**Kick-off: handling robot for machine tending**

A parts manufacturer needs floor-mounted six-axis robot arms to load and unload its machines. It runs them itself, two shifts a day, and repairs them with its own fitters. We expect to build 2,000 a year, each with its stand and an air gripper.

**Work**
- It carries 6 kg at the tool flange, tool included. The load moments are 11.8 N m about the roll axis, 9.8 about the bend and 5.9 about the twist.
- The wrist centre reaches at least 1,200 mm from the turning axis. The arm turns at least 300° about it.
- It also serves a rack 900 mm behind it by passing overhead, because guard posts block the way round.
- Speeds are at least 120°/s on the three main axes, 300°/s in roll and bend, and 450°/s in twist.
- It returns to a taught point within ±0.1 mm.
- The first tool grips flat-sided steel parts of 0.7 kg, 28 to 36 mm wide. The arm carries six switched air circuits, five of them for later tools.

**Site**
- The stand bolts down with M16 anchors inside 700 × 550 mm of floor. The complete unit weighs at most 210 kg.
- The robot's own foot must also fit existing machine beds, with 18 mm holes on a 400 mm circle.
- The tool face is ISO 9409-1-40-4-M6.
- The existing cabinet gives three-phase 200 V, 1.5 kVA, through two 42-contact plugs rated 10 A a contact, and valve signals through a round 8-contact plug. Air is at 6 bar.
- The air holds dust and oil mist, at 5 to 40 °C.

**Faults and repair**
- Without power, every axis holds its load and keeps its position count.
- If control is lost at full speed, the machine itself halts the three main axes.
- A fitter can change any motor without splitting a joint, reset the zero without measuring gear, and renew worn wiring within a shift.

We are machinery builders. Assembly is by hand with ordinary tools, and any special tooling serves this one model.

The designer's answer:

**What the shoulder has to hold**

I start with the arm stretched out level, because that sizes everything behind it. A moment of 9.8 N m with 59 N of payload puts the load 166 mm ahead of the bend axis. I set the links at 600 mm from shoulder to elbow and 635 mm from elbow to wrist. The shoulder sits 100 mm ahead of the turning axis, and the forearm's line lies 120 mm off the elbow axis. The wrist centre then reaches 100 + 600 + √(635² + 120²) = 1,346 mm.

I estimate 19 kg for the lower arm, 19 for the elbow with its valves, 9 for the forearm and 1.5 for the wrist. About the shoulder that gives 83 N m from the payload, 56 from the arm, 112 from the elbow, 91 from the forearm and 18 from the wrist, or 360 N m in all. A 500 W motor of 1.6 N m through 121:1 at 80 % gives 155 N m. That is enough for the turret, which lifts nothing, but it fails here. A 1.2 kW motor of 3.8 N m gives about 365 N m, which covers the static case with almost nothing over. The 1,020 N m peak does the accelerating.

The elbow needs about 95 N m for what lies beyond its housing, and gets 1.6 × 105 × 0.8 = 134 N m.

**Passing overhead**

A parallel rod would let the elbow's motor and reducer sit at the shoulder and take about 8 kg off the arm's end. But such a rod works through less than 180° between its dead points. Reaching 70° down in front with the arm upright, and 120° over the top for the rack, takes 190°. So the elbow has its own drive and turns through 270°. With the lower arm leaning 60° back and the forearm level to the rear, the wrist is 520 + 635 − 100 = 1,055 mm behind the turning axis.

The turret, shoulder and elbow use two-stage cycloidal reducers whose own ball rows carry the tilting load, so these joints need no separate main bearing. At 140, 160 and 170°/s their motors run at about 2,800 to 3,200 rpm.

The lower arm stands beside the turret while the forearm stays in the middle plane. About 35 kg beyond the elbow, 188 mm from the arm's centre, twists the arm with 65 N m. An open channel would be easier to cast and wire, but I estimate it at under a third of a closed box's torsional stiffness. I choose the box, run the wiring inside it, and open its back wall only by two hand holes under a cover.

Six M14 screws hold the arm to its reducer. Each pulls 81 kN, and a bare screw head would press the aluminium at over 500 MPa. A hardened 28 mm washer brings that down to 190 MPa.

**Keeping the wrist slim**

The fork is 70 mm wide inside and a 100 W motor is 91 mm long, so the bend and twist motors cannot lie across the wrist. They lie crosswise in the forearm, 225 and 140 mm behind the bend axis, and drive through toothed belts. At the motor's 0.96 N m peak a belt pulls 56 N. Twist passes along the bend axis and round a 1:1 bevel pair, so the controller must turn the twist motor whenever the wrist bends.

All three wrist axes use size 17 strain wave sets, at 80, 80 and 50:1. They give 19, 18 and 11 N m against the 11.8, 9.8 and 5.9 asked. A crossed-roller bearing carries the forearm. A small ball bearing beside the roll drive's flexible cup keeps the cup centred when the housing bends.

The wires for the two forward motors coil about twice round a 56 mm drum on the roll shaft, then pass through a slot in its hub. They plug into the main loom under the elbow cover, so this lead can be renewed alone.

**Stopping without the controller**

Stretched out, the arm has about 42 kg m² about the turning axis. At 140°/s that is 125 J. Stops at ±171° leave only 18° for dog and stop together, and two 40 mm buffers at 180 mm radius would fill 25°. So the dog meets a 25 mm steel slider and passes over the polyurethane tubes on either side of it. With 15 mm of give the peak is 2 × 125 / 0.015 = 17 kN. The shoulder's blocks take 320 J in 23 mm at 28 kN, and the elbow's take 37 J in 10 mm at 7.5 kN. A motor still driving at its peak adds 460 × 0.015 / 0.18 = 38 J at the turret, 1,020 × 0.023 / 0.222 = 106 J at the shoulder's forward buffer, 1,020 × 0.023 / 0.122 = 192 J at its rear one and 400 × 0.010 / 0.101 = 40 J at the elbow, so the buffers have to be sized again with that included.

**Metal and moulds**

The shoulder is already at its rating, so the moving links are A356 aluminium. Two thousand a year justifies permanent moulds, and sand cores form the hollows. Pressure casting would break up those cores. I keep it for the forearm's two side covers, which need no core and run to 4,000 a year. Most cast walls get about 1.2° of draft, and the main machined faces about 3 mm of stock. The roll drive's seats are bored in line from the front, and the fork's two seats from one side.

The base does not move, so it is sand-cast iron with an 18 mm floor. Shafts are C45 and most small housings are turned aluminium. The stand is a welded ring of steel tube with two 12 mm plates on its rails. Both locating dowels go in one plate, so welding cannot alter their pitch.

**Wires and hands**

Each shoulder motor phase draws 7.1 A and peaks at 21 A, so it takes two contacts of the power plug. The loom makes a slack loop round the turret axis, then crosses the shoulder and elbow in open bows of conduit. Motors, reducers, seals, bearings, belts, valves and gripper are bought.

Assembly runs from the turret outwards: turret drive, base, shoulder drive, arm, elbow, then the forearm with its wrist. The loom is threaded as each link goes on. The turret motor sits on a sealed base that stays behind when the motor leaves by the cable window. The shoulder motor is out on the cheek, the elbow motor comes out sideways once its round cover is off, and the other three sit under covers. A setting pin through each joint restores its zero.

**Check against the brief**

- Payload: to be tested. At full stretch the shoulder needs about 360 of its 365 N m, which is within the error of my masses. Long waits there belong on the brake. The masses have to be worked out from the model, and if they pass the rating, the elbow must get lighter or the motor larger.
- Wrist moments: met, as above.
- Reach and rear rack: met, 1,346 and 1,055 mm against 1,200 and 900. Turning range: met, 340° against 300°.
- Speeds: met by ratio, at 140, 160, 170, 335, 335 and 500°/s, where 120, 300 and 450 are asked.
- Repeatability: to be tested. There is no encoder on any joint's output.
- Two shifts a day: not shown. The lives of gears, bearings and belts have to be worked out from the work cycle.
- Gripper: the fingers close from 40 to 24 mm, so the widths are met, but only the last 8.5 mm of the fingers reaches past the jaws to hold the part. At a friction of 0.17 they hold 2 × 70 × 0.17 = 24 N against a 7 N part. Grip at full acceleration is to be tested.
- Air circuits: met at the elbow, with six valves. Only the gripper's has hoses to the tool.
- Floor: met, 627 × 500 mm over the feet, within 700 × 550. Mass: met, 187 kg by estimate against 210.
- Foot holes: met, 18 mm on a 400 mm circle. Tool face: met, four M6 on 40 mm round a 25 mm bore. Air pressure: met, with valves for 7 bar. Plugs: met. The shoulder's short peaks put 10.5 A on a 10 A contact, but that rating limits lasting heat, and the motor's steady 7.1 A is 7.1 / 2 = 3.6 A on each.
- Supply: to be tested. The motors total 2.5 kW, so the average duty must stay within 1.5 kVA.
- Dust, oil mist and temperature: to be tested. The gears are sealed, but the turret has louvres, so mist can reach its plugs. The plugs must be sealed ones, since filters on the louvres would leave the gap round the shoulder motor open.
- Loss of power: the count is kept by battery-backed absolute encoders. Every motor has a spring-closed brake, whose hold is to be tested; in bend and twist it acts through a belt.
- Runaway: missed in three places. On this low stand the arm strikes the rails or the battery box at about 141°, before its forward buffer at 156°, and the folded forearm can touch the turret before the elbow buffer has fully given. The controller bars both zones, which is no help once control is lost. Before release the forward buffer must meet the arm sooner, so that its 23 mm of give, about 6° at 222 mm from the shoulder axis, ends short of 141°, and the elbow's folding buffer must likewise halt the forearm clear of the turret's shoulder. Both cost some working range, and the new angles have to be laid out, with the elbow's 70° down in front kept and the forward buffer's seat still swinging clear over the battery box. The third miss stays open: with the arm well forward the forearm can still strike the turret between its stops, and only the controller prevents that. The turret needs a further buffer where the forearm meets it, still to be laid out. The other stops are to be tested once they are sized again. After a shoulder crash the buffer is renewed and the reducer inspected.
- Zero setting: met. Motor change: met by the layout, with the link propped, since the brake leaves with the motor. The turret motor's way out by the cable window is to be tested.
- Wiring within a shift: likely for the wrist lead. The main loom has no plug at the shoulder, so it is to be tested. Before release it must get one under the turret's cable cover, and its air hose a union there, so that the arm's part can be renewed alone; the room for it has to be worked out. The model still lacks this plug and union, and still has the shoulder's forward buffer and the elbow's folding buffer in their old places. The turret loop is tied in while the turret hangs over the open base, so that part stays to be tested; if a hand can't reach both its ties through the connector tunnel, the base needs an opening there.

The flexing wires are my main compromise. The turret loop, the roll coil and all three conduits flex tighter than I would like, and I treat the conduits as wearing parts. All these bend radii must still be checked against the makers' flex lives, and widened where they fall short. On this low stand the controller also keeps the shoulder under 140°, short of its 155°, and the sooner buffer will bring that below 135°. With the twist at home, the fingers would meet the forearm at about 105° of bend toward their own side, so this tool cannot use the wrist's full 135° that way.

design.py (build123d, millimetres) builds the pieces and their assembly, and ends with product, the parts list, where each made piece names the folder of its shop programs. Its other words: bodies: what moves as one, the first standing still; joins: how the copies of a body hold; joints: a tree, each at 0 in the pose drawn; stops: copies that meet at the end of a range; couples: gears, screws, belts and cables; order: each copy with the way it comes from, and how far; show: about six seconds of the product at work; stands: false if it is held, hung or bolted down; mounted: what a wall, door or bench holds; carries: the load of its use; yearly: how many are made in a year; spec: the ratings, loads, sizes and flows of such a product; drives: what moves each axis; tools: tool points with their payload; harnesses: wires and cables with their ends, holds and runs, cut to length; tolerances: datums, sizes and fits that matter, by piece. Part 1 of 5:

FILE: design.py
"""Six-axis handling robot for 6 kg on its pedestal, with a pneumatic gripper.

The axes are S (turret), L (shoulder), U (elbow), R (roll), B (bend) and T (twist).
Every link is drawn in its own frame: the robot faces -x, and the lower arm lies on the +y side.
An outline is a list of corners (u, v) or (u, v, radius).
"""

import math
from collections import namedtuple
from functools import cache

from build123d import *


# ---------------------------------------------------------------- links and pose
STAND_H = 200
SHOULDER_X, SHOULDER_Z = -100, 450
ARM_L, ELBOW_OFFSET, FORE_L, FLANGE_L = 600, 120, 635, 95
POSE = {"S": -2.6, "L": -73.3, "U": -77.4, "R": 3.8, "B": 0, "T": 0}  # from home: lower arm upright, forearm level
# With this gripper on the flange, the controller stops B short of -135 wherever T turns the fingers toward the forearm
LIMITS = {"S": (-170, 170), "L": (-90, 155), "U": (-80, 190), "R": (-180, 180), "B": (-135, 135), "T": (-360, 360)}
OVERRUN = {"S": (-171, 171), "L": (-92, 156), "U": (-81.5, 191.5)}  # where the stops are met

# ---------------------------------------------------------------- end stops
# Each halts its axis from full speed, stretched out with 6 kg. The buffers are polyurethane of 95 Shore A (55 MPa) and have room to bulge.
#   S: 125 J, 15 mm of give, 17 kN     L: 320 J with the arm's fall, 23 mm, 28 kN     U: 37 J with the forearm's fall, 10 mm, 7.5 kN
Buffer = namedtuple("Buffer", "length width height screw floor")
L_BUFFER, U_BUFFER = Buffer(40, 25, 40, 6, 6), Buffer(25, 15, 25, 4, 4)
S_BUFFER, S_BUFFER_NIP, BUFFER_PIN = (16.2, 36, 40), 0.5, (16, 135)  # two tubes (bore, outside, length) on a pin, with the slider between them
S_STOP_X, S_STOP_Z, S_POCKET, S_POCKET_Z, S_LUG_Y, S_LUG_Z = 180, 120, (158, 202), 99, 68.5, 136
SLIDER, SLIDER_BORE, SLIDER_LIFT = (50, 35, 25), 16.1, 0.5  # its foot runs just over the pocket's floor, which keeps it upright
S_DOG_R, S_DOG_Z, S_DOG_FLANK, S_DOG_CROWN = (163, 175, 187), 141, (8, 3), 220  # the crowned flanks roll on the slider as it gives
L_REAR_MET, L_FRONT_MET = (122, 131.5), (222, 165.5)  # where the L buffers meet the arm: behind its pad, and on its front edge
U_DOG, U_DOG_R, U_DOG_ANGLE, U_DOG_SUNK, U_DOG_FLOOR, U_DOG_PLAY = (25, 20, 20), 101, 150, 4, 11, 0.2
U_TRACK, U_TRACK_Y, U_BUFFER_Y = (83, 120), 112, 102.5  # the dog clears the cast track by 4 and more

# ---------------------------------------------------------------- shop sizes
DRAFT, STOCK, LEAD_IN, PLAY = 1.2, 3, 0.5, 0.04
PILOT_PLAY = 0.01  # on every pilot that centres a strain wave set
NIP = 0.1  # a clamped bearing ring is this much wider than its seat
PITCH = {3: 0.5, 4: 0.7, 5: 0.8, 6: 1, 8: 1.25, 10: 1.5, 12: 1.75, 14: 2}
TAP_DRILL = {3: 2.5, 4: 3.3, 5: 4.2, 6: 5, 8: 6.8, 10: 8.5, 12: 10.2}
CLEAR = {3: 3.4, 4: 4.5, 5: 5.5, 6: 6.6, 8: 9, 10: 11, 12: 13.5, 14: 15.5}
CAP_HEAD = {3: (5.5, 2.5), 4: (7, 3), 5: (8.5, 4), 6: (10, 5), 8: (13, 6), 10: (16, 8), 12: (18, 10), 14: (21, 12)}  # ISO 4762: head, key

# ---------------------------------------------------------------- bought drive units
Reducer = namedtuple("Reducer", "out_d nose flange_d seat pcd screw body_d length out_pcd out_screw ring")
BIG_RV = Reducer(135, 10, 190, 34, 175, 8, 160, 76, 100, 14, 83)
SMALL_RV = Reducer(105, 10, 145, 30, 135, 6, 123, 65, 76, 10, 67)
RV_SCREWS, RV_GROUP, RV_SPIGOT, RV_GAP, MOTOR_WALL = 16, 33, 4, 2, 14
Motor = namedtuple("Motor", "side corner flange pitch screw pilot shaft shaft_l key end_screw length")
BIG_MOTOR = Motor(160, 204, 14, 128, 8, 110, 22, 40, 6, 6, 208)
MID_MOTOR = Motor(80, 104, 8, 64, 5, 70, 14, 30, 5, 5, 115)
SMALL_MOTOR = Motor(60, 80, 6, 50, 4, 50, 8, 24, 2, 3, 91)
PILOT_H = 2.5
BIG_SEAL, MID_SEAL, FLANGE_SEAL = (35, 52, 7), (25, 40, 7), (30, 37, 4)  # shaft, bore, width
CORD, CORD_GROOVE = 2, (2.7, 1.5)  # O-rings; the groove's width and depth squeeze them by a quarter
CORD_LEAD, CORD_LEAD_ANGLE = 1.5, 30  # the mouth of a bore that an O-ring enters
CASE_CORD_Z, BASE_CORD_Z, COPPER_RING, BIG_COPPER_RING = 8, 10, (5.1, 9, 1), (6.1, 10, 1)
DRAIN_W, DRAIN_DEPTH = 6, 4.5  # a channel under each main motor's flange vents the pocket behind its lip seal
BASE_STEP, BASE_SEAT = 3, 9  # a motor base's seat is narrower than the reducer's bore, so that its O-ring passes the grease hole freely
L_WASHER, U_WASHER = (15, 28, 2.5), (10.5, 20, 2)  # ISO 7089, 300 HV: they bring the output screws' 81 and 38 kN down to 190 and 175 MPa
GREASE_PLUG, NIPPLE_THREAD = (10, 1, 8), 5.5  # DIN 906: thread, pitch, length; DIN 71412
GREASE_SCREW = (6, 5)  # plugs of the wrist drives: thread, length
HOME_PIN, WRIST_HOME_PIN = 6, 3  # at home, a setting pin passes through a reamed hole on each side of a joint
WAVE_D, WAVE_W, WAVE_PCD, WAVE_SCREWS, WAVE_PITCH_D = 60, 6.5, 54, 12, 43.2  # strain wave set, size 17
CUP_L, CUP_BOSS_D, CUP_BOSS_T, CUP_BORE, CUP_PCD = 21.5, 27, 3.5, 11, 19  # length and boss with the friction shim
CUP_SHIM_T, CUP_WASHER_T = 0.1, 2
HUB_BORE, HUB_L, HUB_BOSS, KEY, KEY_L, KEY_SEAT = 8, 8.5, 10.5, 2, 6, 1.2  # keys to DIN 6885
SHAFT_WASHER, SHAFT_SCREW_L = (3.2, 11, 1.5), 8  # hardened: it spans a hub's bore, and clamps the hub without dishing
ROLL_BEARING, FLANGE_BEARING = (50, 80, 13), (25, 41, 8)  # crossed rollers: bore, outside, width
BEND_BEARING, TWIST_BEARING, SHAFT_BEARING, PILOT_BEARING = (55, 72, 9), (60, 78, 10), (8, 16, 5), (5, 11, 5)
SUPPORT_BEARING, SUPPORT_SHOULDERS, SUPPORT_FLOAT = (30, 42, 7), (33, 40), 0.5  # 6806, beside the R cup
BELT_PITCH, BELT_W, PULLEY_TEETH, B_BELT, T_BELT = 4.5, 6, 24, 558, 387
PULLEY_R = PULLEY_TEETH * BELT_PITCH / (2 * math.pi) - 0.4  # the tips lie under the belt's cords
BELT_TOOTH = (2.93, 1.71)  # S4.5M: width, height
GROOVE_W, GROOVE_H, GROOVE_TIP, PULLEY_L, PULLEY_FLANGE, PULLEY_BOSS = 3.1, 1.85, 0.5, 9.5, 1.5, 12
MITRE_MODULE, MITRE_TEETH, MITRE_FRONT, MITRE_BACK = 1.25, 20, 8, 24
RATIO = {"S": 121, "L": 121, "U": 105, "R": 80, "B": 80, "T": 50}

# ---------------------------------------------------------------- pedestal
# The frame is one level ring of tubes. The robot stands on two plates, stitch-welded along the rails, which rise above the cross beams.
RAIL_W, RAIL_WALL, RAIL_X, RAIL_GAP = 120, 6, (-272, 255), 256
TOP_PLATE_W, TOP_PLATE_T = 124, 12
RAIL_HOLES_X, RAIL_HOLE_Y, RAIL_HOLE_D = {-1: (-207, 207), 1: (-233, 207)}, 209, 13
TUBE, TUBE_WALL, FRONT_BEAM_W, LEG_Y = 80, 5, 100, 200
FOOT_T, FOOT = 12, [(-45, -50, 3), (90, -50, 3), (90, 50, 3), (-45, 50, 3)]
ANCHOR_AT, JACK_AT = (70, -26), (70, 20)
LEG_H = STAND_H - TOP_PLATE_T - TUBE - FOOT_T

# ---------------------------------------------------------------- base
BASE_SIDE, BASE_FOOT, BASE_PCD, BASE_RELIEF, BASE_WASHER_T = 318, 20, 400, 4, 5
FOOT_CORNER, FOOT_PAD, FOOT_PAD_PITCH = 17, 73, 243
BASE_PINS = (222, 294)
DRUM_R, DRUM_H, DRUM_WALL = 170, 149, 10
DRUM_NECK_R, DRUM_NECK_Z = 157, 138  # under the skirt, where the S dog runs round
BASE_FLOOR, TUNNEL_FLOOR, COLUMN_R, COLUMN_FOOT, DECK_Z, S_OUT = 22, 13, 75, 22, 40, 60
S_HOME_R, S_HOME_ANGLE = 168, 127  # on a rib of the drum
TUNNEL_X, TUNNEL_Y, TUNNEL_H, PANEL_T = 258, (-73, 103), 112, 4
PANEL_SCREWS = [(y, z) for y in (-65, 95) for z in (10, 104)]
MULTIPIN_AT, MULTIPIN_PITCH = [(-30, 54), (20, 54)], 76
AIR_AT, USER_AT = [(49, 82), (77, 80)], (64, 46)
EARTH_AT, LUG_T = (46, 24), 0.8
BATTERY_BOX = [(204, -47, 4), (216, -57, 4), (264, -57, 4), (264, 85, 4), (204, 85, 4)]
BATTERY_BOX_H, BATTERY_BOX_SCREWS, LID_T = 61, [(222, -51), (250, 79)], 2
BOARD_AT, BOARD, BOARD_HOLES, STANDOFF_H = (232, 20), (44, 40, 1.6), (36, 32), 8
BATTERY_AT, BATTERY_PITCH, BATTERY_WAY = (234, -18), 36, (226, 60)

# ---------------------------------------------------------------- turret
TURRET_HALF, TURRET_WALL, CHEEK_Y, TURRET_FLOOR = 116, 9, -56, 170
TURRET_SIDE = [(-160, 160), (174, 160), (172, 245, 300), (152, 335, 400), (122, 443, 26), (-160, 443, 26)]
TURRET_SLOPE = [(-150, 264), (-60, 368, 25), (-60, 470), (-150, 470)]
SHOULDER = [(-228, 440, 200), (-198, 298, 55), (-45, 294, 100), (68, 385, 30), (68, 440, 20), (-66, 584, 90), (-219, 557, 36)]
SKIRT_R, SKIRT_Z, STEP_R, STEP_Z = 190, (152, 176), 166, 189
EYES, EYE_Z = [(109, -52), (109, 96)], 445
ACCESS_AT, ACCESS, ACCESS_PITCH, ACCESS_Y, ACCESS_T = (14, 259), (100, 88), (84, 70), -122, 3
MOTOR_COVER = [(-224, 440, 196), (-195, 302, 51), (-70, 298, 110), (44, 395, 60), (44, 445, 8), (12, 472, 20), (2, 503, 20), (-67, 579, 86), (-215, 553, 32)]
MOTOR_COVER_SCREWS, SHEET_T = [(-198, 541), (-64, 556), (33, 436), (-160, 313)], 1.5
LOUVRE = (40, 10, 4)
MOTOR_LOUVRES = [(-112, 558), (-112, 543), (-166, 545), (-180, 530), (-188, 515), (-64, 542), (-168, 349), (-164, 334), (-58, 349)]
TURRET_RIBS = [(-43, 6), (-115, 4), (180, 9)]  # angle and half width, round the L reducer; the last carries its grease way
S_GREASE_ANGLE, S_GREASE_L = 30, 100  # the drilled way from the front of the hood to the S reducer
L_DOG, L_DOG_Y = (92, 140, 38, 71), 120  # the pad on the arm's belly; it passes the reducer and the cheek by 4
L_BUTTRESS = [(-80, 162, 3), (-12, 162), (-65, 205, 4), (-65, 215, 3), (-73, 215), (-93, 179)]  # carries the forward buffer
SKIRT_HOLES_R, SKIRT_ANGLES = 179, (-116, -86, -57, 57, 86)
SKIRT_PAD_HALF, SKIRT_PAD_Z, SKIRT_PAD_HOLES = 36, 181, [(-181, y) for y in (-19, 0, 19)]
CABLE_WINDOW = [(-22, 188, 8), (98, 188, 8), (98, 292, 8), (0, 312, 8), (-48, 250, 8), (-48, 208, 8)]  # the S motor passes it
COVER_WINDOW = [(-45, 200, 8), (96, 200, 8), (96, 280, 8), (10, 280, 8), (-45, 225, 8)]
CABLE_BOX = [(10, 186, 6), (126, 186, 6), (134, 215, 10), (130, 292, 8), (10, 318, 6)]
CONDUIT_BOX = [(-62, 227, 6), (-62, 208, 6), (-26, 180, 6), (22, 180, 6), (22, 311, 6)]
CABLE_BOX_Y, CONDUIT_BOX_Y, COVER_WALL, COVER_FLANGE = 170, 205, 4, 6
CABLE_FLANGE = [(-27, 179, 7), (128, 179, 8), (136, 215, 10), (132, 294, 8), (8, 321, 8), (-20, 321, 8), (-78, 250, 8), (-63, 214, 8), (-63, 207, 7)]
CABLE_COVER_SCREWS = [(-66, 246), (-14, 308), (108, 204), (108, 274)]
VENT_PLATE = [(28, 190, 3), (124, 190, 3), (130, 215, 6), (127, 289, 4), (28, 310, 3)]
VENT_SCREWS, VENT_LOUVRE = [(34, 197), (120, 197), (122, 284), (34, 301)], (36, 9, 4)
VENT_LOUVRES = [(x, 206 + 12 * k) for x in (55, 96) for k in range(7)]
STOP_BLOCK, STOP_BEVEL, STOP_AT, STOP_ANGLE, STOP_SCREWS, STOP_SINK = (72, 20, 50), 14, (60, 324), 12, [(-21, 0), (13, 0)], 10
LOOP_R, LOOP_ANGLE = 124, -35  # the harness loop round the S axis

# ---------------------------------------------------------------- lower arm
ARM_HUB_R, ARM_TIP_R, ARM_WALL = 95, 79, 9
ARM_SIDE = [(-ARM_HUB_R, -ARM_HUB_R, ARM_HUB_R), (30, -ARM_HUB_R, ARM_HUB_R), (135, -45, 160), (370, -25, 700), (470, -32, 200), (572, -ARM_TIP_R, 120),
            (ARM_L + ARM_TIP_R, -ARM_TIP_R, ARM_TIP_R), (ARM_L + ARM_TIP_R, ARM_TIP_R, ARM_TIP_R), (580, ARM_TIP_R, 300), (450, 68, 700),
            (20, ARM_HUB_R, 400), (-ARM_HUB_R, ARM_HUB_R, ARM_HUB_R)]
DUCT_X, DUCT_Y, DUCT_PORT_Y, DUCT_PORT_Z = (90, 405), 227, 202, (5, 16)
ARM_PLAN = [(-110, 150), (385, 150, 120), (525, 95, 40), (700, 95), (700, 117), (440, 174, 60), (DUCT_X[1], 175, 4), (DUCT_X[1], DUCT_Y + STOCK + 2),
            (DUCT_X[0], DUCT_Y + STOCK + 2), (DUCT_X[0], 186, 3), (-110, 186)]
DUCT = [(104, -40, 10), (150, -31, 60), (391, -14, 10), (391, 59, 10), (104, 77, 10)]
DUCT_COVER = [(DUCT_X[0], -62, 4), (137, -43, 120), (370, -24, 300), (DUCT_X[1], -26, 4), (DUCT_X[1], 69, 4), (DUCT_X[0], 89, 4)]
DUCT_SCREWS = [(128, 62), (128, -18), (398, 48), (398, -18)]
HAND_HOLES = [(70, 50, 20, (165, 16)), (76, 44, 20, (330, 22))]  # in the box's back wall, under the cover
L_OUT, L_FLOOR, U_OUT, U_FLOOR = TURRET_HALF + BIG_RV.seat, 172, 102, 115
ARM_CORE_HOLES, ARM_LUGS = [(285, 54), (384, 44)], [(142, -14), (182, -27)]
ARM_RELIEFS = [(402, 498, 44), (422, 483, 2)]
L_HOME = (72, 72)
ARM_DRAIN = (521, 48)  # of the upper screw pocket; it also holds the arm on the mill
BUMPER_ANGLE = -20
DUCT_BOSS_Y, DUCT_SADDLES_AT, DUCT_EARTH_AT = 178, [(165, 10), (345, 16)], (312, 26)

# ---------------------------------------------------------------- elbow housing
ELBOW_FRONT, ELBOW_FACE, ELBOW_END, ELBOW_PARTING, ELBOW_WALL = -160, 92, -70, 80, 7
ELBOW_DRUM_R, ELBOW_RIM_R = 88, 97
DISH_Y, DISH_R, DISH_BORE, DISH_SCREW_R, DISH_ANGLES = -61, 85.5, 81.5, 80, (-60, -27, 24, 150)  # the cover round the U motor's cap
ARCH_R, ARCH_FLARE, ELBOW_BLEND = 86.5, 4, 30  # the box sweeps round that cover, and flows into the drum in front
U_DOG_PAD = [(-80, 8), (-100, 18, 6), (-116, 62), (-70, 70)]
U_HOME_R, U_HOME_ANGLE, U_HOME_Y, RIM_GAP = 94, -67, 66, (-122, -74)
U_DRAIN_R, U_DRAIN_ANGLE, U_DRAIN_Y = 95, -56, 13
ELBOW_PORT_AT, ELBOW_PORT_PITCH = (-137, 91), 36
SEAM_AT, SEAM_ANGLE = (75, 81), 22.5
ELBOW_SIDE = [(-164, 57, 11), (0, 57), (20, 38), (87, 38), (86, 83.2), (-164, 187)]
ELBOW_PLAN = [(-175, -171), (0, -132, 120), (100, -74), (100, 110), (-175, 110)]
ARCH_END = [(-58, 32), (-104, 78), (-104, 32)]  # behind, the arch runs out into the drum
HOOD_FOOT = [(-246, -164, 8), (-81, -131, 120), (0, -88, 14), (0, 92, 8), (-246, 92, 8)]  # in the plane of the seam
HOOD_TOP = [(-240, -158, 16), (-88, -127.6, 100), (-38, -101, 20), (-38, 88, 16), (-240, 88, 16)]
HOOD_H, HOOD_Z, HOOD_LUG = 55, 187, 8
HOOD_SCREWS = [(-10, 80), (-8, 8), (-10, -80), (-122, 87), (-84, -122), (-232, -154), (-232, 87)]
R_MOTOR_X, R_WALL, BULKHEAD_T, BULKHEAD_HALF = -42, 17, 26.5, 37  # the wall that carries the R motor and its circular spline
ROOT_D, ROOT_X, ROOT_SEAT_X, ROOT_PCD, ROOT_PILOT = 110, -186, -212, 90, 60
RETAINER_D, RETAINER_PCD, RETAINER_T, ROLL_SHOULDERS = 102, 91, 8, (58, 72)
R_NECK, R_SHAFT_PCD, R_WAY, R_WAY_SLOT, R_SPIGOT = 18, 36, 16, (24, 13), 4  # the wrist motors' plugs pass the slot
R_THROAT = 44  # passes the cup, and leaves 3.5 of wall beside the spline's threads
R_DRUM_D, R_DRUM_Z, R_DRUM_FLAT, R_TIE_Z, R_TIE_ANGLES = 56, (55, 84), 20, 72, (225, 105)  # the wrist lead is coiled round this part of the R shaft
R_GUIDE_R, R_GUIDE_X, R_GUIDE_ARC = (45, 51), (-146, -104), (-90, -10, 70)  # a wall beside the coil keeps it round as it unwinds
R_SHELF, R_SHELF_Z = [(-93, 36, 4), (-50, 36), (-50, 60, 8), (-93, 60, 4)], (127, 141)  # for the fixed end of that coil

# ---------------------------------------------------------------- forearm and wrist
OVAL_R, OVAL_L, FORE_HALF, FORK_HALF, FORK_ROOT = 46, 298, 56, 35, -537
POCKET_R, LEDGE_Y, OVAL_SCREW_R, CROWN_Y, OVAL_T = 35.5, 41, 41, 74, 3
SLEEVE_D, SLEEVE_FLANGE_D, SLEEVE_FLANGE_T, SLEEVE_PCD, SHIM_T = 62, 74, 6, 68, 0.5
B_HOME_R, T_HOME_R = 39.5, 22
B_SPLINE_Y, PULLEY_Y = 44.5, 57
MOTOR_PLATE, MOTOR_PLATE_PITCH = (96, 66, 4), (82, 50)
WRIST_R, WRIST_HALF, WRIST_NOSE, NOSE_END, NOSE_PITCH, NOSE_FLANGE = 43, 34, 56, 87, 55, 6
CARTRIDGE_D, CARTRIDGE_SEAT, CARTRIDGE_T = 30, 41, 3
T_SPLINE = CARTRIDGE_SEAT + CARTRIDGE_T + WAVE_W
T_BEARING, NOSE_RING_PCD, NOSE_RING_T, T_SPIGOT, COLLAR_PIN = 75, 50, 6, 2, (3, 10)
FLANGE_D, FLANGE_T, FLANGE_BORE, FLANGE_PCD = 50, 7, 25, 40  # ISO 9409-1-40-4-M6

# ---------------------------------------------------------------- tooling
ADAPTER_X, ADAPTER_Z, ADAPTER_HALF = (-114, FLANGE_T - FLANGE_L), (-48, 27), 28
GRIPPER_X, GRIPPER_H, GRIPPER_SCREWS = (-134, -86), 46, [(-107, -22), (-107, 22)]
JAW_H, JAW_STROKE, PINION_D, FINGER, FINGER_PITCH = 16, 8, 3.6, (42, 27, 8), 27
VALVE_PLATE, VALVE_PLATE_T = [(-172, -50, 3), (-10, -50, 3), (-10, 64, 3), (-172, 64, 3)], 8
VALVE_PLATE_SCREWS = [(-118, -43), (-72, -43), (-118, 26), (-72, 26)]
VALVES_AT, VALVES_PITCH, VALVE_COUNT, VALVE_STEP, FIRST_VALVE_X = (-84, -10), 132, 6, 16, -29
JUNCTION_AT, JUNCTION, JUNCTION_SCREWS = (-39, 82), (46, 84, 40), [(-25, 47), (-25, 58)]
POST_AT, POST = (-106, 39), (28, 38, 34)
HOLDER_AT = (-132, 48)

# ---------------------------------------------------------------- conduits
CONDUIT_D, TOOL_CONDUIT_D, PORT_D, PORT_BUSH_L = 33.5, 21.8, 25, 12
FITTING_PITCH, FITTING_THREAD, FITTING_SEAT, FITTING_NUT, FITTING_R, FITTING_L = 54, (32, 1.5, 7), 9, 6, 30, 20
# Each of the two main conduits stands off its joint in one open bow, and shares the joint's turn between bending and twist.
L_CONDUIT, U_CONDUIT = 540, 680
FITTING_BENDS, FITTING_TURNS, TURRET_PORT_AT = (60, 60, 30, 90), (78, 110, 100, 163), (-8, 226)  # turret, shoulder, arm, elbow
TOOL_CONDUIT = 1090  # so that it can wind round the forearm over the whole of R and T


# ================================================================ drawing aids
WAYS = {"+X": (1, 0, 0), "-X": (-1, 0, 0), "+Y": (0, 1, 0), "-Y": (0, -1, 0), "+Z": (0, 0, 1), "-Z": (0, 0, -1)}
ABOVE, BELOW = (Align.CENTER, Align.CENTER, Align.MIN), (Align.CENTER, Align.CENTER, Align.MAX)
CUT, KEEP, FLIP = Mode.SUBTRACT, Mode.INTERSECT, Rot(180, 0, 0)


def point(axis, level, u, v):
    """The point at level along an axis; u and v are the other two coordinates, in the order x, y, z."""
    return Vector({"X": (level, u, v), "Y": (u, level, v), "Z": (u, v, level)}[axis[-1]])


def at(way, level, spot=(0, 0)):
    """A place on a face that looks along way."""
    return Plane(point(way, level, *spot), x_dir=(0, 1, 0) if "X" in way else (1, 0, 0), z_dir=WAYS[way]).location


def on(way, level, spots):
    return [at(way, level, spot) for spot in spots]


def up(place, z):
    return place * Pos(0, 0, z)


def about(place, spots, z=0):
    return [place * Pos(u, v, z) for u, v in spots]


def polar(r, angle, centre=(0, 0)):
    return centre[0] + r * math.cos(math.radians(angle)), centre[1] + r * math.sin(math.radians(angle))


def swung(spot, angle, centre=(0, 0)):
    """A spot of one link as the next sees it, turned about their joint."""
    return polar(math.hypot(*spot), math.degrees(math.atan2(spot[1], spot[0])) + angle, centre)


def radial(r, angle, z):
    """A place on a cylinder round the z axis."""
    return Rot(0, 0, angle) * at("+X", r, (0, z))


def ring(pcd, count, start=0, centre=(0, 0)):
    return [polar(pcd / 2, start + 360 * k / count, centre) for k in range(count)]


def corners(w, h, centre=(0, 0)):
    return [(centre[0] + a * w / 2, centre[1] + b * h / 2) for a, b in ((-1, -1), (1, -1), (1, 1), (-1, 1))]


def pair(pitch, centre=(0, 0)):
    return [(centre[0] - pitch / 2, centre[1]), (centre[0] + pitch / 2, centre[1])]


def span(u0, u1, v0, v1, r=0):
    return [(u0, v0, r), (u1, v0, r), (u1, v1, r), (u0, v1, r)]


def oblong(w, h, r=0, centre=(0, 0)):
    return [(u, v, r) for u, v in corners(w, h, centre)]


def bends(points):
    """Each corner with its radius and the directions of the sides before and after it."""
    spots = [Vector(p[0], p[1]) for p in points]
    for k, p in enumerate(points):
        yield spots[k], (p[2] if len(p) > 2 else 0), (spots[k] - spots[k - 1]).normalized(), (spots[(k + 1) % len(spots)] - spots[k]).normalized()


def inset(points, by, least=1):
    """The outline moved inward."""
    sense = math.copysign(1, sum(a[0] * b[1] - a[1] * b[0] for a, b in zip(points, [*points[1:], points[0]])))
    moved = []
    for p, r, a, b in bends(points):
        q = p + Vector(-a.Y - b.Y, a.X + b.X) * (sense * by / (1 + a.dot(b)))
        moved.append((q.X, q.Y, r and max(r - by * math.copysign(1, sense * a.cross(b).Z), least)))
    return moved


def outline(axis, level, points):
    """The face inside an outline, square to an axis."""
    def lift(p):
        return point(axis, level, p.X, p.Y)

    arcs, edges = [], []
    for p, r, a, b in bends(points):
        half = math.radians(a.get_angle(b)) / 2
        reach = r * math.tan(half)
        arcs.append((p - a * reach, p + (b - a).normalized() * (r / math.cos(half) - r) if r else None, p + b * reach))
    for k, (start, middle, end) in enumerate(arcs):
        if middle is not None:
            edges.append(Edge.make_three_point_arc(lift(start), lift(middle), lift(end)))
        following = arcs[(k + 1) % len(arcs)][0]
        if (following - end).length > 1e-6:
            edges.append(Edge.make_line(lift(end), lift(following)))
    return Face(Wire(edges))


def prism(axis, points, low, high):
    return Solid.extrude(outline(axis, low, points), point(axis, high - low, 0, 0))


def drafted(axis, points, low, high, parting, rounds=(0, 0), draft=DRAFT):
    """A prism that narrows both ways from the parting; rounds are the edge radii of its two ends."""
    levels = [low, parting, high] if low < parting < high else [low, high]
    slope = math.tan(math.radians(draft))
    solid = Solid.make_loft([outline(axis, z, inset(points, abs(z - parting) * slope)).outer_wire() for z in levels], ruled=True)
    for level, r in zip((low, high), rounds):
        if r:
            solid = solid.fillet(r, edges_at(solid, axis, level))
    return solid


def edges_at(shape, axis, level):
    k = "XYZ".index(axis)
    return [e for e in shape.edges() if all(abs(tuple(e @ t)[k] - level) < 1e-3 for t in (0, 0.4, 1))]


def turned(profile, place=Location()):
    """A profile of (radius, z) revolved about the z axis of a place."""
    return Solid.revolve(outline("Y", 0, profile), 360, Axis.Z).moved(place)


def rod(d, low, high, place=Location()):
    return Solid.make_cylinder(d / 2, high - low, Plane.XY.offset(low)).moved(place)


def stepped(outside, inside=(), edge=0.3):
    """The profile of a turned piece from steps (diameter, from, to), with lead-ins on its outer corners."""
    bore = [(d / 2, z) for d, *ends in inside for z in ends] or [(0, outside[0][1]), (0, outside[-1][2])]
    profile = []
    for p, _, a, b in bends([(d / 2, z) for d, *ends in outside for z in ends] + bore[::-1]):
        broken = p.X > 0 and a.cross(b).Z > 0
        profile += [(q.X, q.Y) for q in ((p - a * edge, p + b * edge) if broken else (p,))]
    return profile


# Machined features. A place lies on the finished face, with its z axis pointing out of the metal.
Facing = namedtuple("Facing", "way level points height frame", defaults=(STOCK + 3, Location()))
Bore = namedtuple("Bore", "place d depth cored fit island sealed", defaults=(0, False, 0, False))  # cored: the opening that is there before
Drilled = namedtuple("Drilled", "places d depth")
Reamed = namedtuple("Reamed", "places d depth")
Tapped = namedtuple("Tapped", "places d depth fine", defaults=(0,))  # fine: the pitch of a fine thread


def tap_sizes(cut):
    """The pitch of a tapped hole, and its drill."""
    return (cut.fine, cut.d - cut.fine) if cut.fine else (PITCH[cut.d], TAP_DRILL[cut.d])


def grease_ports(places, depth):
    return Tapped(places, GREASE_PLUG[0], depth, GREASE_PLUG[1])


def grease_ways(places, depth):
    """Drilled ways whose mouths take a grease screw."""
    d, length = GREASE_SCREW
    return Drilled(places, TAP_DRILL[d], depth), Tapped(places, d, length + 2)


def drain_channel(seat, end, width=DRAIN_W):
    """Runs out along the x axis of a motor's seat."""
    return Facing("+Z", -DRAIN_DEPTH, span(5, end, -width / 2, width / 2, width / 2), DRAIN_DEPTH, seat)


def pilot_depth(cut):
    """How deep the drill goes before a tap or a reamer."""
    return cut.depth + (2.5 * tap_sizes(cut)[0] if isinstance(cut, Tapped) else 1)


def lead_in(cut):
    """The depth of a fitted bore's chamfer, and its angle to the axis."""
    return (CORD_LEAD, CORD_LEAD_ANGLE) if cut.sealed else (LEAD_IN, 45)


def cutters(cut):
    """The metal that one feature takes away."""
    if isinstance(cut, Facing):
        return [Solid.extrude(outline(cut.way, cut.level, cut.points), Vector(WAYS[cut.way]) * cut.height).moved(cut.frame)]
    r = cut.d / 2
    if isinstance(cut, Bore):
        lead, angle = lead_in(cut)
        mouth = [(r, -lead), (r + lead * math.tan(math.radians(angle)), 0)] if cut.fit else [(r, 0)]
        return [turned([(cut.island / 2, 0), (cut.island / 2, -cut.depth), (r, -cut.depth), *mouth], cut.place)]
    end = [(0, -cut.depth)]
    if not isinstance(cut, Drilled):
        core = tap_sizes(cut)[1] / 2 if isinstance(cut, Tapped) else r - 0.1
        end = [(core, -cut.depth), (core, -pilot_depth(cut)), (0, -pilot_depth(cut))]
    hole = turned([(0, 0), (r, 0), (r, -cut.depth), *end])
    return [hole.moved(place) for place in cut.places]


def blend(builder, shape, r, where=lambda edge: True):
    """Adds a shape to the part that is being built, with a fillet where the two meet."""
    add(shape)
    fillet(builder.edges(Select.NEW).filter_by(where), r)


def machine(cuts):
    """Takes the features out of the part that is being built, one after the other."""
    for cut in cuts:
        add(cutters(cut), mode=CUT)


def output_screws(rv, centre=(0, 0)):
    """Two groups of three, between the reducer's two crankshafts."""
    return [polar(rv.out_pcd / 2, side + k * RV_GROUP, centre) for side in (90, 270) for k in (-1, 0, 1)]


def case_screws(rv, centre=(0, 0)):
    return ring(rv.pcd, RV_SCREWS, 180 / RV_SCREWS, centre)


def motor_screws(motor, centre=(0, 0)):
    return corners(motor.pitch, motor.pitch, centre)


def rim_groove(bore, z):
    """The groove of an O-ring that seals in a bore: root diameter, from, to."""
    width, depth = CORD_GROOVE
    return bore - 2 * depth, z - width / 2, z + width / 2


def base_bore(rv):
    return rv.body_d - BASE_STEP


def cut_groove(root, low, high):
    add(turned(span(root / 2, root / 2 + CORD, low, high)), mode=CUT)


def motor_seat(rv):
    """From the reducer's output face to its motor's flange."""
    return rv.length + RV_GAP + MOTOR_WALL


# ================================================================ pedestal
RAIL_Y, FRAME_Z = (RAIL_GAP + RAIL_W) / 2, -TOP_PLATE_T - TUBE / 2
BASE_BOLTS = ring(BASE_PCD, 4, 45)
BASE_DOWELS = corners(*BASE_PINS)[2:]  # both in the far plate, so that welding leaves their pitch alone


def on_rail(side, level, spots):
    return on("+Z", level, [(x, y - side * RAIL_Y) for x, y in spots if y * side > 0])


def spare_holes(side):
    return [(x, side * RAIL_HOLE_Y) for x in RAIL_HOLES_X[side]]


def rail_cuts(side):
    return [Drilled(on_rail(side, TUBE / 2, BASE_BOLTS + spare_holes(side)), RAIL_HOLE_D, RAIL_WALL + 1)]


def stand_rail(side):
    with BuildPart() as rail:
        with BuildSketch(Plane.YZ.offset(RAIL_X[0])):
            RectangleRounded(RAIL_W, TUBE, RAIL_WALL)
            Rectangle(RAIL_W - 2 * RAIL_WALL, TUBE - 2 * RAIL_WALL, mode=CUT)
        extrude(amount=RAIL_X[1] - RAIL_X[0])
        machine(rail_cuts(side))
    return rail.part


def make_near_rail():
    return stand_rail(-1)


def make_far_rail():
    return stand_rail(1)


def top_plate_cuts(side):
    return [Tapped(on_rail(side, TOP_PLATE_T, BASE_BOLTS), 12, TOP_PLATE_T + 4), Drilled(on_rail(side, TOP_PLATE_T, spare_holes(side)), RAIL_HOLE_D, TOP_PLATE_T + 1),
            *(Reamed([place], 10, TOP_PLATE_T + 1) for place in on_rail(side, TOP_PLATE_T, BASE_DOWELS))]


def top_plate(side):
    with BuildPart() as plate:
        add(prism("Z", span(*RAIL_X, -TOP_PLATE_W / 2, TOP_PLATE_W / 2, 2), 0, TOP_PLATE_T))
        machine(top_plate_cuts(side))
    return plate.part


def make_near_top_plate():
    return top_plate(-1)


def make_far_top_plate():
    return top_plate(1)


def tube_cuts(length):
    return [Drilled([at("+Y", TUBE / 2, (0, length / 2))], 4, TUBE_WALL + 1)]  # vent for welding


def frame_tube(width, length):
    with BuildPart() as tube:
        with BuildSketch():
            RectangleRounded(width, TUBE, TUBE_WALL)
            Rectangle(width - 2 * TUBE_WALL, TUBE - 2 * TUBE_WALL, mode=CUT)
        extrude(amount=length)
        machine(tube_cuts(length))
    return tube.part


def make_front_beam():
    return frame_tube(FRONT_BEAM_W, RAIL_GAP)


def make_cross_beam():
    return frame_tube(TUBE, RAIL_GAP)


def make_stand_leg():
    return frame_tube(TUBE, LEG_H)


FOOT_CUTS = [Tapped([at("+Z", FOOT_T, JACK_AT)], 12, FOOT_T + 4)]


def make_stand_foot():
    with BuildPart() as foot:
        add(prism("Z", FOOT, 0, FOOT_T))
        with Locations(ANCHOR_AT):
            Hole(9)
        machine(FOOT_CUTS)
    return foot.part


# ================================================================ base
TUNNEL_MID, TUNNEL_W = sum(TUNNEL_Y) / 2, TUNNEL_Y[1] - TUNNEL_Y[0]
BASE_SADDLE = Rot(0, 0, LOOP_ANGLE) * Pos(LOOP_R, 0, BASE_FLOOR)
S_STOP, S_HOME = at("+Y", 0, (S_STOP_X, S_STOP_Z)), polar(S_HOME_R, S_HOME_ANGLE)
S_POCKET_Y = SLIDER[2] / 2 + S_BUFFER[2] - S_BUFFER_NIP
PIN_LOCK = at("+Z", S_LUG_Z, (S_STOP_X, S_POCKET_Y + 7.5))
FOOT_PADS = corners(FOOT_PAD_PITCH, FOOT_PAD_PITCH)
BASE_DRAINS = ring(230, 4)  # they also hold it on the mill
BOARD_SCREWS, BATTERY_SCREWS = corners(*BOARD_HOLES, BOARD_AT), pair(BATTERY_PITCH, BATTERY_AT)
BASE_CUTS = [
    *(Facing("-Z", 0, oblong(110, 110, 0, spot)) for spot in FOOT_PADS),
    Bore(at("-Z", DECK_Z - STOCK - 1), 122, STOCK + 1),
    Drilled(on("-Z", 0, BASE_BOLTS), 18, BASE_FOOT + 1),
    Reamed(on("-Z", 0, corners(*BASE_PINS)), 10, BASE_FOOT + 1),
    Drilled(on("-Z", BASE_RELIEF, BASE_DRAINS), CLEAR[6], BASE_FLOOR - BASE_RELIEF + 1),
    Drilled(on("-Z", DECK_Z, output_screws(BIG_RV)), CLEAR[BIG_RV.out_screw], 28),
    grease_ports([at("-Z", DECK_Z)], 31),  # outlet of the S reducer
    Bore(at("+Z", DRUM_H + STOCK), 2 * DRUM_NECK_R + 14, STOCK, island=2 * DRUM_NECK_R - 36),
    Facing("+Z", TUNNEL_H, span(198, 280, TUNNEL_Y[0] - 16, TUNNEL_Y[1] + 16, 11)),
    Facing("+Z", S_POCKET_Z, span(*S_POCKET, -S_POCKET_Y, S_POCKET_Y, 8.5), DRUM_NECK_Z - S_POCKET_Z + 3),
    Tapped([PIN_LOCK], 6, 11),
    Reamed([up(S_STOP, S_LUG_Y)], BUFFER_PIN[0], 2 * S_LUG_Y),
    Reamed([at("+Z", DRUM_NECK_Z, S_HOME)], HOME_PIN, 10),
    Bore(at("+Z", S_OUT + RV_SPIGOT + STOCK), 2 * COLUMN_R + 6, STOCK),
    Bore(at("+Z", S_OUT + RV_SPIGOT), BIG_RV.out_d, RV_SPIGOT, fit=True),
    Drilled([at("+Z", TUNNEL_H, BATTERY_WAY)], 24, 14),
    Tapped(on("+Z", TUNNEL_H, BATTERY_BOX_SCREWS), 4, 8),
    Tapped(on("+Z", TUNNEL_H, BOARD_SCREWS + BATTERY_SCREWS), 3, 8),
    Tapped([BASE_SADDLE], 5, 11),
    Facing("+X", TUNNEL_X, span(TUNNEL_Y[0] - 12, TUNNEL_Y[1] + 12, -14, TUNNEL_H + 14)),
    Tapped(on("+X", TUNNEL_X, PANEL_SCREWS), 4, 8),
]


@cache
def base_casting():
    """The body and its core: a drum with four corner lugs, a column for the reducer, and the connector tunnel."""
    parting, slope = BASE_FOOT - 2, math.tan(math.radians(DRAFT))
    shoulder = DRUM_R - (DRUM_NECK_Z - parting) * slope
    with BuildPart() as lugs:
        add(turned([(0, 0), (BASE_SIDE, 0), (BASE_SIDE, BASE_FOOT), (DRUM_R - 0.6, BASE_FOOT, 7), (DRUM_R - 2, 2 * BASE_FOOT), (0, 2 * BASE_FOOT)]))
        add(drafted("Z", oblong(BASE_SIDE, BASE_SIDE, FOOT_CORNER), BASE_RELIEF, DRUM_H, parting), mode=KEEP)
        add([drafted("Z", oblong(FOOT_PAD, FOOT_PAD, FOOT_CORNER - 1, spot), -STOCK, BASE_RELIEF + 1, BASE_RELIEF + 1) for spot in FOOT_PADS])
    with BuildPart() as body:
        add(turned([(0, BASE_RELIEF), (DRUM_R - 0.3, BASE_RELIEF), (DRUM_R, parting), (shoulder, DRUM_NECK_Z, 3), (DRUM_NECK_R, DRUM_NECK_Z, 3),
                    (DRUM_NECK_R - 0.4, DRUM_H + STOCK), (0, DRUM_H + STOCK)]))
        add(lugs.part)
        blend(body, drafted("Z", span(100, TUNNEL_X - 6, TUNNEL_Y[0] + 2, TUNNEL_Y[1] - 2), BASE_RELIEF, TUNNEL_H - 1, parting, (0, 3)), 5, lambda edge: edge.center().Z > 30)
        add(drafted("Z", span(TUNNEL_X - 15, TUNNEL_X + STOCK + 2, TUNNEL_Y[0] - 2, TUNNEL_Y[1] + 2, 4), 1, TUNNEL_H + STOCK, BASE_FOOT - 2))
        add(drafted("Z", span(200, TUNNEL_X - 5, -61, 89, 5), TUNNEL_H - 4, TUNNEL_H + STOCK, TUNNEL_H - 4))
        add([drafted("Z", span(135, S_POCKET[1] - 5, *sorted((side * (S_POCKET_Y - STOCK), side * S_LUG_Y)), 4), TUNNEL_H - 5, S_LUG_Z, TUNNEL_H - 5, (0, 2.5))
             for side in (-1, 1)])  # lugs of the S stop
        add(drafted("Z", span(S_POCKET[0] + STOCK, S_POCKET[1] - STOCK - 1, STOCK + 1 - S_POCKET_Y, S_POCKET_Y - STOCK - 1, 4), S_POCKET_Z + STOCK, DRUM_H, DRUM_H), mode=CUT)
        add(drafted("Z", span(DRUM_NECK_R - 13, S_HOME_R + 10, -12, 12, 11), BASE_FOOT - 2, DRUM_NECK_Z, BASE_FOOT - 2, (0, 2)).moved(Rot(0, 0, S_HOME_ANGLE)))
        add(turned([(0, -5), (66, -5), (63, DECK_Z - STOCK, 2), (0, DECK_Z - STOCK)]), mode=CUT)
    with BuildPart() as room:
        mouth, top = DRUM_NECK_R - DRUM_WALL, S_OUT + RV_SPIGOT + STOCK
        add(turned([(0, top), (COLUMN_R, top), (COLUMN_R + 5, BASE_FLOOR, COLUMN_FOOT), (DRUM_R - DRUM_WALL, BASE_FLOOR, 6), (shoulder - DRUM_WALL, DRUM_NECK_Z - 14, 6),
                    (mouth, DRUM_NECK_Z - 7, 8), (mouth, DRUM_H + 30), (0, DRUM_H + 30)], Rot(0, 0, 180)))
        add(prism("X", oblong(TUNNEL_W - 24, 88, 16, (TUNNEL_MID, TUNNEL_FLOOR + 44)), 100, TUNNEL_X + 20)
            - turned([(0, 0), (DRUM_R + 35, 0), (DRUM_R, BASE_FLOOR), (0, BASE_FLOOR)], Rot(0, 0, 180)))
        add(drafted("Z", span(mouth + 3, S_POCKET[1] + 9, -S_POCKET_Y - 12, S_POCKET_Y + 12, 12), S_POCKET_Z - 10, S_LUG_Z, S_LUG_Z, (6, 0), 0.5), mode=CUT)
    return body.part, room.part


def cast_piece(casting, cuts):
    body, room = casting
    with BuildPart() as piece:
        add(body)
        if room:
            add(room, mode=CUT)
        machine(cuts)
    return piece.part


def make_base():
    return cast_piece(base_casting(), BASE_CUTS)


def sawn_bar(size):
    return prism("Z", oblong(*size[:2]), 0, size[2])


def bar_piece(size, cuts):
    with BuildPart() as piece:
        add(sawn_bar(size))
        machine(cuts)
    return piece.part


SLIDER_EYE = at("+Z", SLIDER[2], (S_STOP_Z - S_POCKET_Z - SLIDER_LIFT - SLIDER[0] / 2, 0))
SLIDER_CUTS = [Bore(SLIDER_EYE, SLIDER_BORE, SLIDER[2] + 0.5, fit=True)]


def make_s_slider():
    return bar_piece(SLIDER, SLIDER_CUTS)


MULTIPIN_SCREWS = [(y, z + k * MULTIPIN_PITCH / 2) for y, z in MULTIPIN_AT for k in (-1, 1)]
PANEL_CUTS = [Tapped(on("+Z", PANEL_T, MULTIPIN_SCREWS), 3, PANEL_T + 2), Tapped([at("+Z", PANEL_T, EARTH_AT)], 4, PANEL_T + 2)]


def make_connector_plate():
    with BuildPart() as plate:
        with BuildSketch():
            add(outline("Z", 0, span(*TUNNEL_Y, 1, TUNNEL_H - 1, 3)))
            with Locations(MULTIPIN_AT):
                RectangleRounded(22, 58, 2, mode=CUT)
            with Locations(AIR_AT):
                Circle(6.25, mode=CUT)
            with Locations(USER_AT):
                Circle(11.25, mode=CUT)
            with Locations(PANEL_SCREWS):
                Circle(CLEAR[4] / 2, mode=CUT)
        extrude(amount=PANEL_T)
        machine(PANEL_CUTS)
    return plate.part


BATTERY_BOX_CUTS = [Facing("-Z", 0, inset(BATTERY_BOX, -10)), Facing("+Z", BATTERY_BOX_H, inset(BATTERY_BOX, -10)),
                    Drilled(on("-Z", 0, BATTERY_BOX_SCREWS), 5, 34), Drilled(on("+Z", BATTERY_BOX_H, BATTERY_BOX_SCREWS), 5, 30),
                    Drilled(on("+X", BATTERY_BOX[2][0] + 1, [(-1, 5), (66, 5)]), 3, 8)]  # drains


@cache
def battery_box_casting():
    top = BATTERY_BOX_H + 2
    with BuildPart() as body:
        add(drafted("Z", inset(BATTERY_BOX, -1), -2, top, -2))
        add(drafted("Z", inset(BATTERY_BOX, 4.5, 4), -3, top + 1, top + 1), mode=CUT)
        add([turned([(0, -2), (6.5, -2), (5.5, top), (0, top)], Pos(spot)) for spot in BATTERY_BOX_SCREWS])
    return body.part, None


def make_battery_box():
    return cast_piece(battery_box_casting(), BATTERY_BOX_CUTS)


def flat_cover(points, thickness, screws, size):
    with BuildPart() as cover:
        with BuildSketch():
            add(outline("Z", 0, points))
            with Locations(screws):
                Circle(CLEAR[size] / 2, mode=CUT)
        extrude(amount=thickness, dir=(0, 0, 1))
    return cover.part


def make_battery_lid():
    return flat_cover(BATTERY_BOX, LID_T, BATTERY_BOX_SCREWS, 4)


def make_battery_board():
    with BuildPart() as board:
        Box(*BOARD, align=ABOVE)
        with Locations(corners(*BOARD_HOLES)):
            Hole(1.6)
    return board.part


# ================================================================ turret
L_AXIS = (SHOULDER_X, SHOULDER_Z)

S_SEAT, S_MOTOR_Z, L_MOTOR_Y = S_OUT + BIG_RV.seat, S_OUT + motor_seat(BIG_RV), L_OUT - motor_seat(BIG_RV)
S_BASE_SCREWS, U_BASE_SCREWS = ring(140, 4), ring(106, 4)
ACCESS_SCREWS = corners(*ACCESS_PITCH, ACCESS_AT)
TURRET_SADDLE = Rot(0, 0, LOOP_ANGLE) * at("-Z", SKIRT_Z[0] + 3, (LOOP_R, 0))
FLOOR_SADDLES = [Rot(0, 0, angle) * Pos(r, 0, TURRET_FLOOR + 2) * Rot(0, 0, turn) for angle, r, turn in ((36, 118, 0), (-45, 112, -20))]
L_SADDLE = at("-Y", -25, (20, 408)) * Rot(0, 0, -75)
SKIRT_HOLES = [polar(SKIRT_HOLES_R, angle) for angle in SKIRT_ANGLES]
SKIRT_SCREWS, CHEEK_SCREWS = on("+Z", SKIRT_Z[1] - 0.5, [(179, 42), (177.5, 54)]), on("+Y", TURRET_HALF, [(20, 374), (84, 352), (-150, 308)])  # they shut spare fixing holes
SWITCH_SEATS, STOP_SEAT = on("+Z", 592, [(-91, 40), (-124, 79), (-108, 79)]), at("+Y", TURRET_HALF, STOP_AT) * Rot(0, 0, STOP_ANGLE)
FRONT_SLOPE = (ARM_SIDE[10][1] - ARM_SIDE[9][1]) / (ARM_SIDE[9][0] - ARM_SIDE[10][0])
L_FACES = [at("+Z", L_DOG[2], L_REAR_MET),
           Pos(*L_FRONT_MET, ARM_HUB_R - (L_FRONT_MET[0] - ARM_SIDE[10][0]) * FRONT_SLOPE) * Rot(0, 180 + math.degrees(math.atan(FRONT_SLOPE)), 0)]
L_BUFFERS = [up(Pos(SHOULDER_X, 0, SHOULDER_Z) * Rot(0, -90 - angle, 0) * face * Rot(-DRAFT, 0, 0), -L_BUFFER.height) for face, angle in zip(L_FACES, OVERRUN["L"])]
S_GREASE = up(Pos(-BIG_RV.body_d / 2, 0, S_OUT + BIG_RV.length) * Rot(0, S_GREASE_ANGLE - 90, 0), S_GREASE_L)  # inlet of the S reducer
L_GREASE = at("-X", -224, (L_MOTOR_Y + MOTOR_WALL + RV_GAP, SHOULDER_Z))  # inlet of the L reducer
TURRET_CUTS = [
    Bore(at("+Y", TURRET_HALF + STOCK, L_AXIS), BIG_RV.flange_d + 6, STOCK, cored=150),
    Bore(at("+Y", TURRET_HALF, L_AXIS), BIG_RV.body_d, TURRET_HALF - L_MOTOR_Y - MOTOR_WALL, cored=40, fit=True, sealed=True),
    Bore(at("+Y", L_MOTOR_Y + MOTOR_WALL, L_AXIS), BIG_SEAL[1], BIG_SEAL[2] + LEAD_IN, cored=40, fit=True),
    Tapped(on("+Y", TURRET_HALF, case_screws(BIG_RV, L_AXIS)), 8, 18),
    Tapped(on("+Y", TURRET_HALF, CABLE_COVER_SCREWS), 5, 11),
    Tapped(about(STOP_SEAT, STOP_SCREWS), 6, 12),
    Tapped(L_BUFFERS, L_BUFFER.screw, 12),
    Reamed([at("+Y", TURRET_HALF, swung(L_HOME, 90, L_AXIS))], HOME_PIN, 6),
    Tapped(CHEEK_SCREWS, 5, 12),
    Bore(at("-Y", L_MOTOR_Y - STOCK - 1, L_AXIS), 200, STOCK + 1, cored=40),
    Bore(at("-Y", L_MOTOR_Y, L_AXIS), BIG_MOTOR.pilot, PILOT_H + 0.5, cored=40, fit=True),
    drain_channel(at("-Y", L_MOTOR_Y, L_AXIS) * Rot(0, 0, -90), BIG_MOTOR.side / 2 + 12, 24),
    Tapped(on("-Y", L_MOTOR_Y, motor_screws(BIG_MOTOR, L_AXIS)), 8, 18),
    Tapped(on("-Y", CHEEK_Y, MOTOR_COVER_SCREWS), 5, 10),
    Tapped(on("-Y", ACCESS_Y, ACCESS_SCREWS), 4, 9),
    Tapped(on("-Y", -128, [(54, 196), (96, 196), (106, 196)]), 4, 8),
    Bore(at("-Z", S_SEAT - STOCK - 3), 204, STOCK + 3, cored=150),
    Bore(at("-Z", S_SEAT), BIG_RV.body_d, S_MOTOR_Z - BASE_SEAT - S_SEAT, cored=148, fit=True, sealed=True),
    Bore(at("-Z", S_MOTOR_Z - BASE_SEAT), base_bore(BIG_RV), BASE_SEAT, cored=108, fit=True, sealed=True),
    Bore(TURRET_SADDLE * Pos(0, 0, 3), 36, 3),
    Tapped(on("-Z", S_SEAT, case_screws(BIG_RV)), 8, 18),
    Tapped(on("-Z", S_MOTOR_Z, S_BASE_SCREWS), 5, 11),
    Tapped([TURRET_SADDLE], 5, 10),
    Tapped([up(saddle, -10) * FLIP for saddle in FLOOR_SADDLES], 5, 12),
    Tapped([L_SADDLE], 5, 14),
    Reamed([at("-Z", SKIRT_Z[0], S_HOME)], HOME_PIN, SKIRT_Z[1] - SKIRT_Z[0] + 1),
    *(Bore(at("+Z", EYE_Z + 6, spot), 34, 6) for spot in EYES),
    Tapped(on("+Z", EYE_Z, EYES), 10, 25.5),
    Drilled(on("-Z", SKIRT_Z[0], SKIRT_HOLES), CLEAR[6], SKIRT_Z[1] - SKIRT_Z[0]),
    Drilled(on("-Z", S_DOG_Z, SKIRT_PAD_HOLES), 4, SKIRT_PAD_Z - S_DOG_Z + 1),
    Drilled([at("+Z", 181, (-11, -180))], 4, 8),
    Tapped(SKIRT_SCREWS, 4, 9.5),
    Tapped(on("+X", 181, [(y, 180) for y in (-25, -15, 15)]), 3, 6),
    *(Bore(up(seat, 3), 14, 3) for seat in SWITCH_SEATS),
    Tapped(SWITCH_SEATS, 6, 12),
    Drilled([S_GREASE], GREASE_PLUG[0] - GREASE_PLUG[1], S_GREASE_L + 3),
    grease_ports([S_GREASE], 11),
    Drilled([L_GREASE * Pos(0, 0, 3)], CLEAR[6], 49),
    grease_ports([L_GREASE * Pos(0, 0, 3)], 14),
]


def s_dog():
    """Hangs under the front of the skirt; its inner corner is the first to meet the slider."""
    turn, (inner, middle, outer) = math.radians(180 - OVERRUN["S"][1]), S_DOG_R
    flank = [(inner, (inner * math.sin(turn) - SLIDER[2] / 2) / math.cos(turn), 0)]
    for r, angle, crown in zip((middle, outer + 1), S_DOG_FLANK, (S_DOG_CROWN, 0)):
        flank.append((r, flank[-1][1] + (r - flank[-1][0]) * math.tan(math.radians(angle)), crown))
    plan = [(-r, side * half, crown) for side in (1, -1) for r, half, crown in flank[::side]]
    return prism("Z", plan, S_DOG_Z - 1, SKIRT_Z[1]) & drafted("Y", span(-outer, -inner - 0.1, S_DOG_Z, SKIRT_Z[0] + 6, 1.5), -20, 20, 0)


def l_buffer_seats():
    """A lug on the cheek and a buttress on the skirt, each cut back to the foot of its buffer."""
    x, _, z = L_BUFFERS[0].position
    sides = [span(x - 21, x + 22, z - 30, z + 4, 3), L_BUTTRESS]
    return [drafted("Y", side, TURRET_HALF - 4, seat.position.Y + L_BUFFER.width / 2 + 0.5, TURRET_HALF - 4) - prism("Z", oblong(150, 150), 0, 15).moved(seat)
            for side, seat in zip(sides, L_BUFFERS)]
